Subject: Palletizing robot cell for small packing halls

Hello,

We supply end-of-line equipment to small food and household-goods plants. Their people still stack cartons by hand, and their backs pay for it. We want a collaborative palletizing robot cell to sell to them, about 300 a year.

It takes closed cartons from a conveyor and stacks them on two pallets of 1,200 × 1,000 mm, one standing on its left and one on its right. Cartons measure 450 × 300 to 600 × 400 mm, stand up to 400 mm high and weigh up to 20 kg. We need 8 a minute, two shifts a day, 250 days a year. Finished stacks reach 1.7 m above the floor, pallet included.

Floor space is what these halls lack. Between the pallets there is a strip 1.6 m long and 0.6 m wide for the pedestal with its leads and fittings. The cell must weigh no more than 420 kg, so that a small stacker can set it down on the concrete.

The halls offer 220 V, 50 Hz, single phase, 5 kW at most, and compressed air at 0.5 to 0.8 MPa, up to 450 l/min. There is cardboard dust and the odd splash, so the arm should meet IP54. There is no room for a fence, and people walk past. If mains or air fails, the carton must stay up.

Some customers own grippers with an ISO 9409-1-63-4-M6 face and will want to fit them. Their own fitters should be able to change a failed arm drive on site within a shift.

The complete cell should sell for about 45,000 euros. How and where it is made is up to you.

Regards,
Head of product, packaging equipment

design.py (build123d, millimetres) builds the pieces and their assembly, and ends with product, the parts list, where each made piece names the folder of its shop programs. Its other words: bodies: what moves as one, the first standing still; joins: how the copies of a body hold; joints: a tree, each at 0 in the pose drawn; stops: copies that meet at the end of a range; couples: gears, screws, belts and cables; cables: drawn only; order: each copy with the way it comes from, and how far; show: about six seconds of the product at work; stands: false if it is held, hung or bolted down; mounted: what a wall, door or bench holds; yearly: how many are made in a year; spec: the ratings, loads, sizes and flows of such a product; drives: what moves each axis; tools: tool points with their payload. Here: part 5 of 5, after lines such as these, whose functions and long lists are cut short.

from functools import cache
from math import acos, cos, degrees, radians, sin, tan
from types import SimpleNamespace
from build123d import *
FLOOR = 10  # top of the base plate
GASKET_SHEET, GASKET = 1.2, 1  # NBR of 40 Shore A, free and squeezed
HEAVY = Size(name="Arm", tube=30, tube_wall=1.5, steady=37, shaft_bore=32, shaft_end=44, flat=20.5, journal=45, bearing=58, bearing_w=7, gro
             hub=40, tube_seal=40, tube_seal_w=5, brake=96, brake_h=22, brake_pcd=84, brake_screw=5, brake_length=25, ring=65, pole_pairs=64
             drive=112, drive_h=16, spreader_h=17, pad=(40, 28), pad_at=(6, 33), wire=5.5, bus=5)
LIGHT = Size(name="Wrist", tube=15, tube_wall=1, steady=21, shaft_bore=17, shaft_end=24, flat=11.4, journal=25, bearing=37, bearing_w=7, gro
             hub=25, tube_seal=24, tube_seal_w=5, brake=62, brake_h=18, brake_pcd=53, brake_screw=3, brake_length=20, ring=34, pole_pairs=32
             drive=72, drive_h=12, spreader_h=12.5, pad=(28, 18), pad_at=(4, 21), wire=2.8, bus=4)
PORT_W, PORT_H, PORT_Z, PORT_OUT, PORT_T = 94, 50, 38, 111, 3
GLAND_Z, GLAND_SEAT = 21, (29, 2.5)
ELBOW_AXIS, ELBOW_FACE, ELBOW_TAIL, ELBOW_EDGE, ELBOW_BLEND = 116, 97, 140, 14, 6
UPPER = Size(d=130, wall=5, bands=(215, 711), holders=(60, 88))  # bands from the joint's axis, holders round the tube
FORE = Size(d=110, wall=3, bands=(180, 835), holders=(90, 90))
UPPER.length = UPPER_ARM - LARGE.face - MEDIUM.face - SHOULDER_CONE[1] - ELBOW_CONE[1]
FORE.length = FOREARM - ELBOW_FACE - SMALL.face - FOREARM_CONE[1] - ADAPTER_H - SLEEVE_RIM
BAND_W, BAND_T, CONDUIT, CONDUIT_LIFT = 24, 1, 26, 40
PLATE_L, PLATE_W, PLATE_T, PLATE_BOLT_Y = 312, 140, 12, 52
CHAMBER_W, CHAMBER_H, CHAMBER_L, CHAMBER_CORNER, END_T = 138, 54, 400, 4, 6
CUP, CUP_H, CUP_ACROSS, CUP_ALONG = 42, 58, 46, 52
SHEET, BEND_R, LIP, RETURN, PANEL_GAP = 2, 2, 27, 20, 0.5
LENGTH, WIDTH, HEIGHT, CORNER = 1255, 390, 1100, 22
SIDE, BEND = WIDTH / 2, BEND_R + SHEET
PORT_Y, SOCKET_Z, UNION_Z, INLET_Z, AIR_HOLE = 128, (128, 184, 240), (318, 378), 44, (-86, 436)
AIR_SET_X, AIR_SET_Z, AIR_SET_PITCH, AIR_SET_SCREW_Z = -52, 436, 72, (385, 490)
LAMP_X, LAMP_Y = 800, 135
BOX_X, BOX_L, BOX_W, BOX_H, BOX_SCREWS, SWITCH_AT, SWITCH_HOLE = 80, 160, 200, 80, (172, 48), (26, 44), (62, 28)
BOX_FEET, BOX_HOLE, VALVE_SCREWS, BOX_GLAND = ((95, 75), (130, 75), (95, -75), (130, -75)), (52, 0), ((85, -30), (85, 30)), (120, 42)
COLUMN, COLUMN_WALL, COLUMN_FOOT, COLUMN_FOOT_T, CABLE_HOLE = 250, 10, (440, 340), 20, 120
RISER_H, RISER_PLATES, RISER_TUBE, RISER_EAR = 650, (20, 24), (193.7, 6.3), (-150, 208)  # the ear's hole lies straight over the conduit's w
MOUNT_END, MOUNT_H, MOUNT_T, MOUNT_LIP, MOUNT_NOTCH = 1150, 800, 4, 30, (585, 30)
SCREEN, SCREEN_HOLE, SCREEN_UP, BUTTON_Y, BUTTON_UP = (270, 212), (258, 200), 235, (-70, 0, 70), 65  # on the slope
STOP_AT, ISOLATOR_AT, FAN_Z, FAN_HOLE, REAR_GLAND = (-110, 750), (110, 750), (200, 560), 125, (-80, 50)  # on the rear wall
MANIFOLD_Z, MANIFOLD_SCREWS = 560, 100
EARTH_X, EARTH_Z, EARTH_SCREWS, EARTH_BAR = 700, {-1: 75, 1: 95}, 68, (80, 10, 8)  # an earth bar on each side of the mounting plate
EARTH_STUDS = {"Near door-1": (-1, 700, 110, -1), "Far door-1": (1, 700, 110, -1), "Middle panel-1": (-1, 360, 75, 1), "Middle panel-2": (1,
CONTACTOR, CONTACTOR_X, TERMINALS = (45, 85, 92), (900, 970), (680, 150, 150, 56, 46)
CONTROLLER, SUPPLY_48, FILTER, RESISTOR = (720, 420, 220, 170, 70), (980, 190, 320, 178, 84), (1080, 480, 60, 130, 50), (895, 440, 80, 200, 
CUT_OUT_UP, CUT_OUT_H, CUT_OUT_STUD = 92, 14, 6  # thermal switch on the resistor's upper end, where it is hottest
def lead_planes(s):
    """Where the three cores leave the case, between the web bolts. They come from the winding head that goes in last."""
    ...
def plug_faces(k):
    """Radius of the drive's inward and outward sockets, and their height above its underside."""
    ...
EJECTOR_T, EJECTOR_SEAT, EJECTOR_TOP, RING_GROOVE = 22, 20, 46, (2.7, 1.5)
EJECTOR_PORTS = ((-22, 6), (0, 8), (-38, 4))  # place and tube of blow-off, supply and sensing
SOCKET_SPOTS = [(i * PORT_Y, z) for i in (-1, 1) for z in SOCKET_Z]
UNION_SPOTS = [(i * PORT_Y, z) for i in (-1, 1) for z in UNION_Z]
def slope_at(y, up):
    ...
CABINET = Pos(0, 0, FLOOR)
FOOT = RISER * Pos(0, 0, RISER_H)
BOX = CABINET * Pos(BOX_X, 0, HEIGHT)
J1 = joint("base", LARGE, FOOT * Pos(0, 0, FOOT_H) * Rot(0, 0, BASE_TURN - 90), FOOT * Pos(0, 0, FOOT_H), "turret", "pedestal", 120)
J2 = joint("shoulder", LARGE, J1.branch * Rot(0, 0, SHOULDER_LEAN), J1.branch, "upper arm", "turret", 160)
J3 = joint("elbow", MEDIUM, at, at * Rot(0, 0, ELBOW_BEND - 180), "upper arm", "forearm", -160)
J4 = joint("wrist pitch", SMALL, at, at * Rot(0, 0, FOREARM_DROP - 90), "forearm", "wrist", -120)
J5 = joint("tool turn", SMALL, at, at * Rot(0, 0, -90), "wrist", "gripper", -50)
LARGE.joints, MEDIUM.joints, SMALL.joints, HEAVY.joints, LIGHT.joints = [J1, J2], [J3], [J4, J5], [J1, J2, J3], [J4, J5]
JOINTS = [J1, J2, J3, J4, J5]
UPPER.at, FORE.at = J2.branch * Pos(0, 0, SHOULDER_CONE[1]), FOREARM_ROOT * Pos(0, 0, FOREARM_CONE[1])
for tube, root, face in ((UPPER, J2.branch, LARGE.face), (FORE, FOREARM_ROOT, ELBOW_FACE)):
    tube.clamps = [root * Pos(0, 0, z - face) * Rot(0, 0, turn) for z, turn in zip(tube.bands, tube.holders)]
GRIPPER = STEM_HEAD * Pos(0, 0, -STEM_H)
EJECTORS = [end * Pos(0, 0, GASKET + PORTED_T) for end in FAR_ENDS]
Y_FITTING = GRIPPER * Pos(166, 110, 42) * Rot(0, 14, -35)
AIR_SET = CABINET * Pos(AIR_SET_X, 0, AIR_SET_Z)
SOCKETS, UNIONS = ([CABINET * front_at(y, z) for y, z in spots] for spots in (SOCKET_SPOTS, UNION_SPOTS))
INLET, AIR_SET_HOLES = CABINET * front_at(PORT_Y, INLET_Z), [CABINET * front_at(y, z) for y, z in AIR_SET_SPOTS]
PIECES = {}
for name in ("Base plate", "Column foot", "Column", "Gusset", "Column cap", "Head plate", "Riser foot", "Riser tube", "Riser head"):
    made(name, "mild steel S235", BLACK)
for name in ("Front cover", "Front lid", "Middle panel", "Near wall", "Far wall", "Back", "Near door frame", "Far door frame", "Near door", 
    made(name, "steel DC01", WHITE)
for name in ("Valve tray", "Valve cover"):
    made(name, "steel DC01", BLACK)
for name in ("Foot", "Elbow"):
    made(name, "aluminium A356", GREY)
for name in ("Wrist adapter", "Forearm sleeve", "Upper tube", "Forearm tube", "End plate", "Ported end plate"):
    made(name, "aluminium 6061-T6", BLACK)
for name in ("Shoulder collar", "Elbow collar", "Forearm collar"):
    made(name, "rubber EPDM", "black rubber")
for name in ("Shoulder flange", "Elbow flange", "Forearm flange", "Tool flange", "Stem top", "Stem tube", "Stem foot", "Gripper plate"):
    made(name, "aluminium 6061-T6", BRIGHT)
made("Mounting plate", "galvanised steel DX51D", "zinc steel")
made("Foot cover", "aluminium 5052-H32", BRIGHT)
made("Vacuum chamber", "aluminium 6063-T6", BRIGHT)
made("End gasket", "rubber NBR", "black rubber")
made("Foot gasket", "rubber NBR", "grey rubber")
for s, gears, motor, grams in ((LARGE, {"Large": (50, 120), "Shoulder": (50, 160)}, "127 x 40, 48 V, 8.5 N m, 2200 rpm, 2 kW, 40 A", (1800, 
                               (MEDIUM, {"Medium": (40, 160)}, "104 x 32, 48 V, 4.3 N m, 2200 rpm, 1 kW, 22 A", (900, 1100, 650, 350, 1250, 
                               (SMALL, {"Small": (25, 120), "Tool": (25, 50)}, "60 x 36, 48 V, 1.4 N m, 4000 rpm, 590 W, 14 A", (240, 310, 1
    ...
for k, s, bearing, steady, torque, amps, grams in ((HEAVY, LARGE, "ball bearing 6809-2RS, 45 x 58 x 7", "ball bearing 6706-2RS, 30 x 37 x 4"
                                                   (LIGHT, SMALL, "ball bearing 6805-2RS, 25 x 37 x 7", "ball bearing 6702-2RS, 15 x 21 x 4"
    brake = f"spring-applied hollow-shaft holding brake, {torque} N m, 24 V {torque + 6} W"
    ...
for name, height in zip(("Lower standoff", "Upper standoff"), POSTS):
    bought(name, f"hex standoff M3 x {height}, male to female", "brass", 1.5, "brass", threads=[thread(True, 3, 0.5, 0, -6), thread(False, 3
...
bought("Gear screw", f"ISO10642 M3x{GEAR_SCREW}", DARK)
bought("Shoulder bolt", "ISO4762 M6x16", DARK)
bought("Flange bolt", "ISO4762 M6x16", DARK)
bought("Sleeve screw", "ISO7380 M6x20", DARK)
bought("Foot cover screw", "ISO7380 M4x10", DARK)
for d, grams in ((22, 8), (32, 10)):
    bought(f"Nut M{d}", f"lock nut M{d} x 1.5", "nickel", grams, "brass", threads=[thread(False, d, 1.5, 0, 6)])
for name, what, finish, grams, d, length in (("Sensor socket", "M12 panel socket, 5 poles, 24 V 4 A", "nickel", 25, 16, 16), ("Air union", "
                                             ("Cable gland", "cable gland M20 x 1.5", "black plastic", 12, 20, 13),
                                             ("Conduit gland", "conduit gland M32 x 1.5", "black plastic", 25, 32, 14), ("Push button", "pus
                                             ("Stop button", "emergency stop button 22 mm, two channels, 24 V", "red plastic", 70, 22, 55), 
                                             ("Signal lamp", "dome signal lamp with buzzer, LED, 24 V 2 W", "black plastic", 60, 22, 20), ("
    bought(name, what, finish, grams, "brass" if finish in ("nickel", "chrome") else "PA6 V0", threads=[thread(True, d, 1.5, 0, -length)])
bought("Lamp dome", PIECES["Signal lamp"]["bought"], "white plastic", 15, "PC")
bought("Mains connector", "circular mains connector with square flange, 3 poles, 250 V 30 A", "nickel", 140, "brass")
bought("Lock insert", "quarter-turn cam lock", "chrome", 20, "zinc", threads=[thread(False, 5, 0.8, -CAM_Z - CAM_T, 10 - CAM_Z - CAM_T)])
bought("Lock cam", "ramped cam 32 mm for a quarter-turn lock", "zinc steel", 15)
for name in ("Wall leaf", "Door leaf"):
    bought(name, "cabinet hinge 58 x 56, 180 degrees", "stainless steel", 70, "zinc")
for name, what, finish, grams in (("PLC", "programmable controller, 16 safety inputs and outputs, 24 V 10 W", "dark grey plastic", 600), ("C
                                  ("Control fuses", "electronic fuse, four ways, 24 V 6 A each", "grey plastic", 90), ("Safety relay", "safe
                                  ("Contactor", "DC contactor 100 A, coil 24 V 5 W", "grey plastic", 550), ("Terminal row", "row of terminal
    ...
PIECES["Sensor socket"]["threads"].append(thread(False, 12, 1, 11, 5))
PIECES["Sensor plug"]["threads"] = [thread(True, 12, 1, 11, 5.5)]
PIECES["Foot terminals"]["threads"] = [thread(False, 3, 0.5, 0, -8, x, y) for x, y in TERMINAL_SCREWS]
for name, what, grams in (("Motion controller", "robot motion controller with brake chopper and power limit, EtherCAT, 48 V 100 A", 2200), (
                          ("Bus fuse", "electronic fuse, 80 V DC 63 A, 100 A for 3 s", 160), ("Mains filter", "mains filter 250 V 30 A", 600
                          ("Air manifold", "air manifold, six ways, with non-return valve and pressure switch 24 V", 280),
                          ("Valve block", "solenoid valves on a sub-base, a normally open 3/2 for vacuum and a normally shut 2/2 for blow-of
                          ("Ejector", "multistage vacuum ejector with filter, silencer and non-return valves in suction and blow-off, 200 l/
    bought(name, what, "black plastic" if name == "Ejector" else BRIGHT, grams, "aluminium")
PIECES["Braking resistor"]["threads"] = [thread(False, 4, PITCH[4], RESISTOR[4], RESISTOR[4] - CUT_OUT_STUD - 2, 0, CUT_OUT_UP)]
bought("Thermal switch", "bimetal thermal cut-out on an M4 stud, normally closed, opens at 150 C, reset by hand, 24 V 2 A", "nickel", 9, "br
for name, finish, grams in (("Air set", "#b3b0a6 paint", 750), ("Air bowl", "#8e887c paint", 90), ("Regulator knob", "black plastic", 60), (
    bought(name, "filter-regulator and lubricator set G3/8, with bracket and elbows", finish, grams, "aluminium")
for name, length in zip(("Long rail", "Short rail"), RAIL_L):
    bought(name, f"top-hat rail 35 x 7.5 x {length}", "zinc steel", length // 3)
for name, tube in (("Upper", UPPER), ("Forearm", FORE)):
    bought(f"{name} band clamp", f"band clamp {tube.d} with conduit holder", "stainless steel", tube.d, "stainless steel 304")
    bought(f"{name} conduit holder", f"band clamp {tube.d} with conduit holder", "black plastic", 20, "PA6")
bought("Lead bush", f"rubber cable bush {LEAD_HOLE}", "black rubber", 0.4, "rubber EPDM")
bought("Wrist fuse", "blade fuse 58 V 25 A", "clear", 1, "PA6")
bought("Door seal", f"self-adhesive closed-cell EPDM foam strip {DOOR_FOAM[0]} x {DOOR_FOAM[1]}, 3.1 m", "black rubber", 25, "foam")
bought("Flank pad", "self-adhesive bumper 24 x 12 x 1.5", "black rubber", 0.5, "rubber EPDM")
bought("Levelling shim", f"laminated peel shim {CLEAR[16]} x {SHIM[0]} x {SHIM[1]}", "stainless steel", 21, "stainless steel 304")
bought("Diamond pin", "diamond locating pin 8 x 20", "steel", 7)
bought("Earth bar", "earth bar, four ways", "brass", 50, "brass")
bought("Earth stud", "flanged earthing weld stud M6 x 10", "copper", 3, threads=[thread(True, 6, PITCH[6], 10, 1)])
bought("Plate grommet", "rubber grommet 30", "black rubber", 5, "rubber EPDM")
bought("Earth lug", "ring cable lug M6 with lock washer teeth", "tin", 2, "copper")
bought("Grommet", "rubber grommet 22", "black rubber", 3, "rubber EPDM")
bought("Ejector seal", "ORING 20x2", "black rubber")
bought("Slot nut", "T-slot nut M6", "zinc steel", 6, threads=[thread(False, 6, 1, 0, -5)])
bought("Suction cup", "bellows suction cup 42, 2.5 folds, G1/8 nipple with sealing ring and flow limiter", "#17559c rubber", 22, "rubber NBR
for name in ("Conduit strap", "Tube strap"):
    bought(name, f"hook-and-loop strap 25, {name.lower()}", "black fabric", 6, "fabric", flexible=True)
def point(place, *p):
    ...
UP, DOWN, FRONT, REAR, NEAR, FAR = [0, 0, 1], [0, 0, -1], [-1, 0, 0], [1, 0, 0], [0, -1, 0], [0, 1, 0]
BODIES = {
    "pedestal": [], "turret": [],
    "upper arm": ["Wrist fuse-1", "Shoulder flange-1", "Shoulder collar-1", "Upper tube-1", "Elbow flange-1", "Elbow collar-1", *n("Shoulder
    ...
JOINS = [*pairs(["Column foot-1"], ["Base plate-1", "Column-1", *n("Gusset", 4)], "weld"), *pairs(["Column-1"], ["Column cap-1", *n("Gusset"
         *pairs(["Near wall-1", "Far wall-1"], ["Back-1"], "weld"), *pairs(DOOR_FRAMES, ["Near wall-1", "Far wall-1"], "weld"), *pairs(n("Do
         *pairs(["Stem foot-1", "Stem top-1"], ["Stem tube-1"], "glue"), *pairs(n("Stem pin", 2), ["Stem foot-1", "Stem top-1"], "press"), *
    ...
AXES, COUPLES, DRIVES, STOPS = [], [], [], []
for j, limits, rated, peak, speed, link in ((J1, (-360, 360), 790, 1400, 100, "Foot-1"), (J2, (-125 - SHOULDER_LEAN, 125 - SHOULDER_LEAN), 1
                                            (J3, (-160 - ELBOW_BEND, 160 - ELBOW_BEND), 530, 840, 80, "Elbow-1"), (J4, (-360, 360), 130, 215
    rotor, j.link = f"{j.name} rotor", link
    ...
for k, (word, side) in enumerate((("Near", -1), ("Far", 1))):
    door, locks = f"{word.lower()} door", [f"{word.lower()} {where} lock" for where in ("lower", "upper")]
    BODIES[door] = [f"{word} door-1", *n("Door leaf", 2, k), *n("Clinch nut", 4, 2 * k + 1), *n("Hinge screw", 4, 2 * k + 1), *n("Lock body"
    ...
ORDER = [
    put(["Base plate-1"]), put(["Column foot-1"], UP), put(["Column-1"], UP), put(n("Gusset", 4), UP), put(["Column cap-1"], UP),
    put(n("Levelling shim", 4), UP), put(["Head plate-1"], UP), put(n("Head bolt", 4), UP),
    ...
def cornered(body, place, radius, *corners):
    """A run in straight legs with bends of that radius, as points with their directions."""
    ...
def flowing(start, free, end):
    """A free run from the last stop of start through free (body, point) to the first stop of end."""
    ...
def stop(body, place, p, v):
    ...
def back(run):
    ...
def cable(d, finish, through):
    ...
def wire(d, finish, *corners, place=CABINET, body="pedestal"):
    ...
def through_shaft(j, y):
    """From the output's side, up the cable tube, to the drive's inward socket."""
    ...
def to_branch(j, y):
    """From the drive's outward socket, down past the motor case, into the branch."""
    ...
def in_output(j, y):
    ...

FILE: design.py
# Supply rails; the cores of a sheathed lead are drawn as one cable
#   230 V, 22 A on 4 mm2: inlet, isolator, C25 breaker, filter, then the 48 V and the 24 V supply. Its earth core ends on an earth bar; the mounting plate,
#       screwed into bare threads of the pedestal, joins the two bars, and the doors, middle panels, front cover and rear shell each have a lead and a stud.
#   48 V, 94 A: motor supply, electronic fuse (63 A, and 100 A for 3 s), two contactors in series, motion controller, arm cable, foot terminals, then a red and a black lead
#       from drive to drive: 10 mm2 to the 40 A drives of base, shoulder and elbow, and behind a 25 A fuse on the elbow's drive 2.5 mm2 to the 15 A drives of the wrist.
#       Base and shoulder at rated torque and full speed take 76 A; the controller plans every move within 4.0 kW. Braking returns up to 2.3 kW, and the 0.8 ohm resistor can take 3.9.
#       The leads are torsion-rated, are clamped at the drives' latching plugs, and twist over the whole cable tube and the link beyond it.
#   Each drive feeds its stator by three single cores: 6 mm2 for 40 A at base and shoulder, 4 mm2 for 22 A at the elbow, 2.5 mm2 for 14 A at the wrist.
#   24 V, 10 A: control supply, four 6 A fuses, then PLC, safety relay, screen, lamps, fan and valves, and in the grey bus lead to every drive.
#   24 V for the brakes, 2.7 A: from its own fuse through two contacts of the safety relay in series, and on a core of its own in the bus lead.
#   A flat lead joins each drive to its encoder board (both 24 V rails, brake signal and read-back, encoder data). The board makes 5 V for its two sensors and switches the coil's
#       low side; the drive tests that switch at each start, and a 24 V clamp closes the brake in about 25 ms.
#   The stop button, a guard scanner and a stop button at the pallet (the last two by the upper sockets on the near side) each open two channels of the safety relay. The drives
#       brake under power; 0.5 s later the relay cuts the brakes' rail, and 0.1 s after that the contactors and safe torque off. Without a scanner the tool keeps to 250 mm/s.
#   A thermal switch on the braking resistor holds the relay's fourth input. A chopper that sticks on puts 2880 W into it and heats it by 3 K a second; at 150 C, within a minute,
#       the switch stops the arm and drops both contactors, which lie ahead of the chopper. Nothing, the rescue included, closes them again until it is reset by hand.
#   Rescue: the console's third button is a two-channel hold-to-run switch on the fifth input. While it is held the relay passes over the scanner and closes the contactors, the drives
#       take up the weight of arm and carton, and a brake opens only once its drive has proved that torque. The arm then stays where it is, and is jogged off the person from the screen,
#       at a safely limited 30 mm/s. Letting go, or any overspeed, shuts the brakes. No brake opens with its motor off; should one fail to shut, the drive's normally closed relay
#       has shorted the windings, and the carton sinks at under 0.1 m/s even at full reach.
#   Pallet and conveyor sensors come in by the other four sockets and two terminal rows to the PLC; the vacuum switch by the valve block's lead, the pressure switch by its own.
# Air, 400 l/min: hose, filter-regulator, lubricator (left dry), manifold, valve block, then two 8 mm tubes, which lose 0.3 bar, to the ejectors.
#   The vacuum valve is open without current, so a carton stays held. If the air fails, the ejectors' non-return valves shut the chambers and the pressure switch has the carton set down.
#   The 2/2 valve has no exhaust; it blows the carton off through a 6 mm tube that forks to both ejectors. Each chamber has a 4 mm tube to its own channel of the vacuum switch, and a lift needs both.
#   At -50 kPa the 48 cups hold about 900 N, three times a 20 kg carton that speeds up at 5 m/s2.
CABLES = []
for lane, finish in ((-1, "red plastic"), (0, "grey plastic"), (1, "black plastic")):
    (big, small), (heavy, light) = (lane * ((k.bus + k.wire) / 2 + 0.3) for k in (HEAVY, LIGHT)), (k.wire if lane else k.bus for k in (HEAVY, LIGHT))
    cable(heavy, finish, cornered("pedestal", FOOT, 30, (-big, 36 - PORT_OUT - GASKET, PORT_Z), (-big, 0, PORT_Z), (-big, 0, PORT_Z + 40)) + through_shaft(J1, -big))
    cable(heavy, finish, to_branch(J1, big) + in_output(J2, -big) + through_shaft(J2, -big))
    cable(heavy, finish, to_branch(J2, big) + back(to_branch(J3, -big)))
    cable(light, finish, back(through_shaft(J3, big)) + cornered("forearm", J3.out, 50, (0, small, 0), (0, small, -ELBOW_AXIS), (ELBOW_FACE, small, -ELBOW_AXIS)) + back(to_branch(J4, small)))
    cable(light, finish, back(through_shaft(J4, small)) + back(in_output(J4, small)) + back(to_branch(J5, -small)))
for j in JOINTS:
    s, k = j.size, j.size.kit
    (_, outer, z), y = plug_faces(k), k.board / 2 + 7
    for lane, plane in zip((-1, 0, 1), lead_planes(s)):
        start, turn = (plane.from_local_coords((0, 0, out)) for out in ((s.stator - s.case) / 2 - 3, 3.3 * s.core + 2))
        wire(s.core, "orange plastic", start, turn, *[(-x, lane * (s.core + 0.5), s.drive_z + z) for x in (s.case / 2 + 3.3 * s.core + 2, outer)], place=j.at, body=j.body)
    wire(2, "blue plastic", (0, k.brake / 2, s.brake_z + 8), (0, y, s.brake_z + 8), (0, y, s.board_z + 4), (0, k.board / 2 - 4, s.board_z + 4), place=j.at, body=j.body)
    wire(1, "grey plastic", (0, 4 - k.board / 2, s.board_z + 4), (0, -k.drive / 2 - 5, s.board_z + 4), (0, -k.drive / 2 - 5, s.drive_z + 5), (0, -outer, s.drive_z + 5), place=j.at, body=j.body)

# Mains and motor supply
cable(12, "black rubber", cornered("pedestal", Pos(), 37, point(INLET, 0, 0, 56), (-106, PORT_Y, FLOOR + INLET_Z), (-80, 20, 6), (-45, -190, 6), (15, -SIDE - 42, 6), (115, -SIDE - 48, 6)))
LANE = COLUMN / 2 + 10  # leads hug the column, clear of the anchors
wire(12, "black rubber", (22, PORT_Y, INLET_Z), (70, PORT_Y, INLET_Z), (130, LANE, INLET_Z), (1100, LANE, INLET_Z), (1100, *ISOLATOR_AT), (LENGTH - 60, *ISOLATOR_AT))
EARTH = "#9bb52a plastic"


def to_earth_bar(side, k):
    """The last leg into one of an earth bar's four ways."""
    x, face = EARTH_X + 12 * (k - 1.5), EARTH_BAR[2] + MOUNT_T * (side > 0)
    return (x, side * 50, EARTH_Z[side]), (x, side * face, EARTH_Z[side])


wire(4, EARTH, (22, PORT_Y, INLET_Z + 8), (60, PORT_Y, INLET_Z + 8), (130, LANE, INLET_Z + 14), (600, LANE, INLET_Z + 14), *to_earth_bar(1, 0))
for k, (side, x, z, lead) in enumerate(EARTH_STUDS.values()):
    y = side * (SIDE - SHEET - 4)
    if lead < 0:  # a door's lead has a loop that lets it open right back
        run = cornered("pedestal", CABINET, 14, (x - 19, y, z), (x - 60, y, z), (x - 60, side * 130, z), (x + 90, side * 130, z), (x + 90, side * 80, z), (x + 18, side * 80, z), *to_earth_bar(side, 3))
        cable(4, EARTH, [["near door" if side < 0 else "far door", *q[1:]] for q in run[:3]] + run[3:])
    else:
        wire(4, EARTH, (x + 19, y, z), (x + 36, y, z), (x + 50, side * LANE, z), (610, side * LANE, z), *to_earth_bar(side, k // 2))
wire(11, "black rubber", (1205, ISOLATOR_AT[0] - 11, ISOLATOR_AT[1]), (1205, -30, ISOLATOR_AT[1]), (1205, -30, 825), (1080, -30, 825), (1080, -30, 742))
wire(11, "black rubber", (1080, -30, 658), (1080, -30, 545))
wire(11, "black rubber", (1065, -30, 415), (1065, -30, 279))
wire(8, "black rubber", (1060, -40, 545), (1060, -40, 600), (750, -40, 600), (750, -40, 637.5))
wire(14, "orange rubber", (970, -20, 279), (970, -20, 435))
wire(14, "orange rubber", (970, -20, 505), (970, -20, 657.5))
wire(9, "orange rubber", (970, -35, 742.5), (970, -35, 780), (900, -35, 780), (900, -35, 742.5))
wire(14, "orange rubber", (900, -56, 657.5), (900, -56, 560), (780, -56, 560), (780, -56, 505))
wire(9, "orange rubber", (830, -15, 420), (855, -15, 420))
ARM_CABLE = [(535, -226, 700), (466, -240, 393), (379, -250, 170), (409, -252, 60)]  # from the roof's edge; above it the cable hangs behind the riser
cable(14, "black rubber", flowing(
    cornered("pedestal", FOOT, 44, (14, 36 - PORT_OUT - GASKET, PORT_Z - 5), (14, 0, GLAND_Z), (190, 0, GLAND_Z), (190, 0, 38 - RISER_H), (190, -218, 38 - RISER_H), (190, -218, -100 - RISER_H)),
    [("pedestal", p) for p in ARM_CABLE],
    cornered("pedestal", CABINET, 44, (520, -SIDE - 38, -3), (1150, -SIDE - 38, -3), (1200, -SIDE - 36, 16), (LENGTH + 14, -SIDE - 24, 18), (LENGTH + 78, -SIDE + 40, 34), (LENGTH + 78, *REAR_GLAND), (1100, *REAR_GLAND), (795, -35, REAR_GLAND[1]), (795, -35, 335))))

# Control leads
for corners in ([(765, -20, 762.5), (765, -20, 790), (800, -20, 790), (800, -20, 742)], [(800, -42, 742), (800, -42, 805), (670, -40, 805), (670, -40, 745)],
                [(798, -11, 658), (798, -11, 620), (836, -11, 620), (836, -11, 650)],
                [(830, -60, 650), (830, -60, 625), (890, -20, 625), (890, -20, 657.5)], [(830, -70, 750), (830, -70, 800), (985, -55, 800), (985, -55, 742.5)], [(826, -20, 650), (826, -20, 585), (730, -20, 585), (730, -20, 505)],
                [(LENGTH - 55, *STOP_AT), (1150, *STOP_AT), (1150, -110, 830), (834, -45, 830), (834, -45, 750)], [(660, -30, 655), (660, -30, 505)],
                [(595, -20, 655), (595, -20, 250), (640, -20, 210), (640, -20, 178)], [(570, -30, 655), (570, -30, 590), (540, -30, 590), (540, 30, 590), (540, 30, 300), (640, 25, 240), (640, 25, 198)],
                [(800, -35, 658), (800, -35, 630), (800, -140, 575), (1160, -140, 290), (1160, -50, 240), (LENGTH - 60, -50, 240)],
                [(600, -40, 745), (600, -40, 900), point(slope_at(-40, SCREEN_UP), 0, 0, -90), point(slope_at(-40, SCREEN_UP), 0, 0, -34)],
                [(565, -20, 745), (565, -20, 900), (520, -150, 1000), (190, -150, 1000), (132, -9, 1040), (132, -9, HEIGHT + SHEET)],
                *[[(580 + 5 * i, -25, 745), (580 + 5 * i, -25, 950), (LAMP_X, i * LAMP_Y, 1020), (LAMP_X, i * LAMP_Y, HEIGHT - 20)] for i in (-1, 1)],
                [(x, -RESISTOR[4] - CUT_OUT_H - out, RESISTOR[1] + CUT_OUT_UP + up) for x, out, up in ((RESISTOR[0], 0, 0), (RESISTOR[0], 26, 0), (RESISTOR[0], 26, 50))] + [(858, -52, 610), (858, -52, 650)],  # thermal switch
                [(852, -28, 650), (852, -28, 570), (750, -28, 570), (750, -28, 505)],  # the brakes' rail, into the arm cable
                [(213, -30, MANIFOLD_Z + 45), (213, -30, 630), (205, -LANE, 630), (582, -LANE, 630), (582, -45, 630), (582, -45, 655)],  # pressure switch
                *[[(x, -30, z), (x, -30, 845), (1060, y, 845), point(slope_at(y, BUTTON_UP), 0, 0, -72), point(slope_at(y, BUTTON_UP), 0, 0, -45)] for y, (x, z) in zip(BUTTON_Y, ((620, 745), (630, 745), (852, 750)))]):
    wire(4, "grey plastic", *corners)
wire(4, "grey plastic", (32, 12, SWITCH_AT[1]), (50, 12, SWITCH_AT[1]), place=BOX)
for k, (y, z) in enumerate(SOCKET_SPOTS):
    side, x = y / PORT_Y, TERMINALS[0] - 30 + 20 * (k % 3)
    row, face = (TERMINALS[1] + 20, MOUNT_T + TERMINALS[4]) if side > 0 else (TERMINALS[1], -TERMINALS[4])
    safety = [(560, -LANE, z), (830 + 12 * k, -105, 520), (830 + 12 * k, -72, 590), (830 + 12 * k, -72, 650)] if k in (1, 2) else None
    wire(5, "black plastic", (16, y, z), (70, y, z), (130, side * LANE, z), *(safety or [(500, side * LANE, z), (x, side * 120, row), (x, face, row)]))
cable(5, "black rubber", cornered("pedestal", Pos(), 17, point(SOCKETS[3], 0, 0, 44), (-66, PORT_Y, FLOOR + SOCKET_Z[0]), (-62, 110, 75), (-65, -40, 3), (-60, -200, 3), (0, -SIDE - 56, 3), (110, -SIDE - 58, 3)))

# Air lines
AIR_HOSE = [(-54, 82, 545), (-56, -10, 580), (-55, -116, 556), (-42, -200, 448), (15, -240, 248)]
cable(12, "#1f7f8c plastic", flowing(stop("pedestal", AIR_SET, (0, AIR_SET_PITCH / 2 + 94, 33), (0, 0, 1)), [("pedestal", p) for p in AIR_HOSE], stop("pedestal", Pos(), (104, -262, 8), (0.35, -0.1, -0.93))))
wire(12, "white plastic", (AIR_SET_X + 24, *AIR_HOLE), (90, *AIR_HOLE), (90, 0, MANIFOLD_Z), (201, 0, MANIFOLD_Z))
wire(12, "white plastic", (213, 0, MANIFOLD_Z + 15), (213, 0, 700), (132, 3, 850), (132, 3, HEIGHT + SHEET))
for y, z in UNION_SPOTS:
    lane = y / PORT_Y * (18 if z == UNION_Z[0] else 35)
    wire(8, "white plastic", (26, y, z), (110, y, z), (110, lane, z), (213, lane, z), (213, lane, MANIFOLD_Z - 15))
for d, z, apart in ((8, 35.5, -5), (8, 35.5, 5), (6, 43.5, 0)):
    x = BOX_GLAND[0] + apart
    wire(d, "white plastic", (x - 15, 20.5, z), (x - 15, 32, z), (x, 74, z), (x, 86, z), place=BOX)
for y, apart in ((48, 5), (54, -5)):
    wire(4, "white plastic", (32, y, 50), (BOX_GLAND[0] + apart, y, 50), (BOX_GLAND[0] + apart, 86, 50), place=BOX)


def in_holder(tube, k, body):
    return [q for z in (-14, 14) for q in stop(body, tube.clamps[k], (tube.d / 2 + CONDUIT_LIFT, 0, z), (0, 0, 1))]


# The conduit hangs in a loop at each joint. The five air tubes inside it are drawn only where they leave its slit end
run = cornered("pedestal", BOX, 82, (BOX_GLAND[0], 86, BOX_GLAND[1]), (BOX_GLAND[0], RISER_EAR[1], BOX_GLAND[1]), (BOX_GLAND[0], RISER_EAR[1], 70 + RISER_H), (340, 160, 70 + RISER_H))
run = flowing(run, [("pedestal", p) for p in ((500, 70, 1832), (520, -81, 1813), (514, -214, 1773))] + [("turret", p) for p in ((515, -325, 1746), (515, -420, 1785), (503, -463, 1894), (471, -425, 2011))]
              + [("upper arm", (368, -303, 2163))], in_holder(UPPER, 0, "upper arm"))
run = flowing(run, [("upper arm", (190, -242, 2468))], in_holder(UPPER, 1, "upper arm"))
run = flowing(run, [("upper arm", p) for p in ((3, -334, 2760), (-82, -424, 2702), (-162, -427, 2659), (-229, -385, 2652), (-269, -303, 2690), (-256, -214, 2764))] + [("forearm", (-224, -91, 2828))], in_holder(FORE, 0, "forearm"))
run = flowing(run, [("forearm", (-560, 10, 2536))], in_holder(FORE, 1, "forearm"))
run = flowing(run, [("forearm", (-879, -2, 2286))] + [("wrist", p) for p in ((-943, -75, 2198), (-944, -150, 2113), (-886, -204, 2066), (-790, -208, 2048), (-680, -92, 2066), (-706, 14, 2088), (-776, 24, 2088))] + [("gripper", point(GRIPPER, 20, 92, 214))],
              stop("gripper", GRIPPER, (8, 52, 156), (0, -0.42, -0.91)) + stop("gripper", GRIPPER, (7, 42, 122), (0, -0.15, -0.99)))
cable(CONDUIT, "black rubber", run)


def gripper_tube(d, start, points, end):
    cable(d, "#e6e4dc plastic", flowing(start, [("gripper", point(GRIPPER, *p)) for p in points], end))


def from_conduit(x, y):
    return stop("gripper", GRIPPER, (7 + x, 42 + y, 122), (0, -0.1, -1))


def ejector_port(k, i):
    return stop("gripper", EJECTORS[k], (EJECTOR_PORTS[i][0], EJECTOR_TOP, EJECTOR_T / 2), (0, -1, 0))


def in_fork(x, z0, z1):
    return [q for z in (z0, z1) for q in stop("gripper", Y_FITTING, (x, 0, z), (0, 0, 1 if z1 > z0 else -1))]


# Supply and sensing of each ejector, then the blow-off, which forks at the Y fitting
gripper_tube(8, stop("gripper", GRIPPER, (2, 52, 125), (-0.5, 0.85, -0.15)), [(-22, 92, 116), (-48, 145, 92), (-64, 200, 52)], ejector_port(0, 1))
gripper_tube(8, stop("gripper", GRIPPER, (12, 78, 186), (-0.2, 0.6, -0.75)), [(8, 102, 152), (24, 138, 116), (56, 196, 62)], ejector_port(1, 1))
gripper_tube(4, from_conduit(-5, 2), [(1, 50, 78), (-8, 90, 50), (-20, 150, 42), (-30, 204, 36)], ejector_port(0, 2))
gripper_tube(4, from_conduit(1, -5), [(10, 42, 76), (36, 100, 46), (84, 180, 44), (103, 213, 32)], ejector_port(1, 2))
gripper_tube(6, from_conduit(6, 3), [(15, 48, 82), (36, 68, 62), (56, 88, 96), (58, 88, 156), (80, 84, 186), (120, 88, 176), (158, 102, 136)], in_fork(-8, 22, 3))
gripper_tube(6, in_fork(8, 3, 22), [(166, 96, 100), (120, 78, 124), (62, 62, 136), (10, 72, 133), (-26, 98, 126), (-44, 150, 96), (-47, 202, 52)], ejector_port(0, 0))
gripper_tube(6, in_fork(0, 3, -22), [(142, 128, 2), (112, 165, 30), (96, 200, 46)], ejector_port(1, 0))


def pose(base, shoulder, elbow, turn, seconds):
    return {"move": {"base": base, "shoulder": shoulder, "elbow": elbow, "wrist pitch": shoulder + elbow, "tool turn": turn}, "seconds": seconds}


product = {
    "name": "Collaborative carton palletizer",
    "yearly": 300,
    "pieces": PIECES,
    "bodies": BODIES,
    "joins": JOINS,
    "joints": AXES,
    "stops": STOPS,
    "couples": COUPLES,
    "drives": DRIVES,
    "tools": [{"on": "Gripper plate-1", "at": point(GRIPPER, 0, 0, -PLATE_T - CHAMBER_H - CUP_H), "payload_kg": 20}],
    "cables": CABLES,
    "order": ORDER,
    "show": [pose(0, 22, 0, 180, 0.9), pose(0, -4, -6, 180, 0.7), pose(90, 4, -8, -90, 1.4), pose(90, 38, 4, -180, 0.9), pose(90, 0, 0, -180, 0.9), pose(0, 0, 0, 0, 1.4)],
    "stands": False,
    "mounted": ["Base plate-1"],
    "spec": {"grams": 382000, "volts": 220, "watts": 5000, "mates": [["Tool flange-1", "PCD 63"]],
             "loads": [{"on": "Gripper plate-1", "newtons": 300, "way": DOWN}],
             "flows": [{"of": "air", "bar": 8, "in": point(AIR_SET, 0, AIR_SET_PITCH / 2 + 94, 28), "out": point(AIR_SET, 19, AIR_HOLE[0], 0), "bore": 8}]},
}
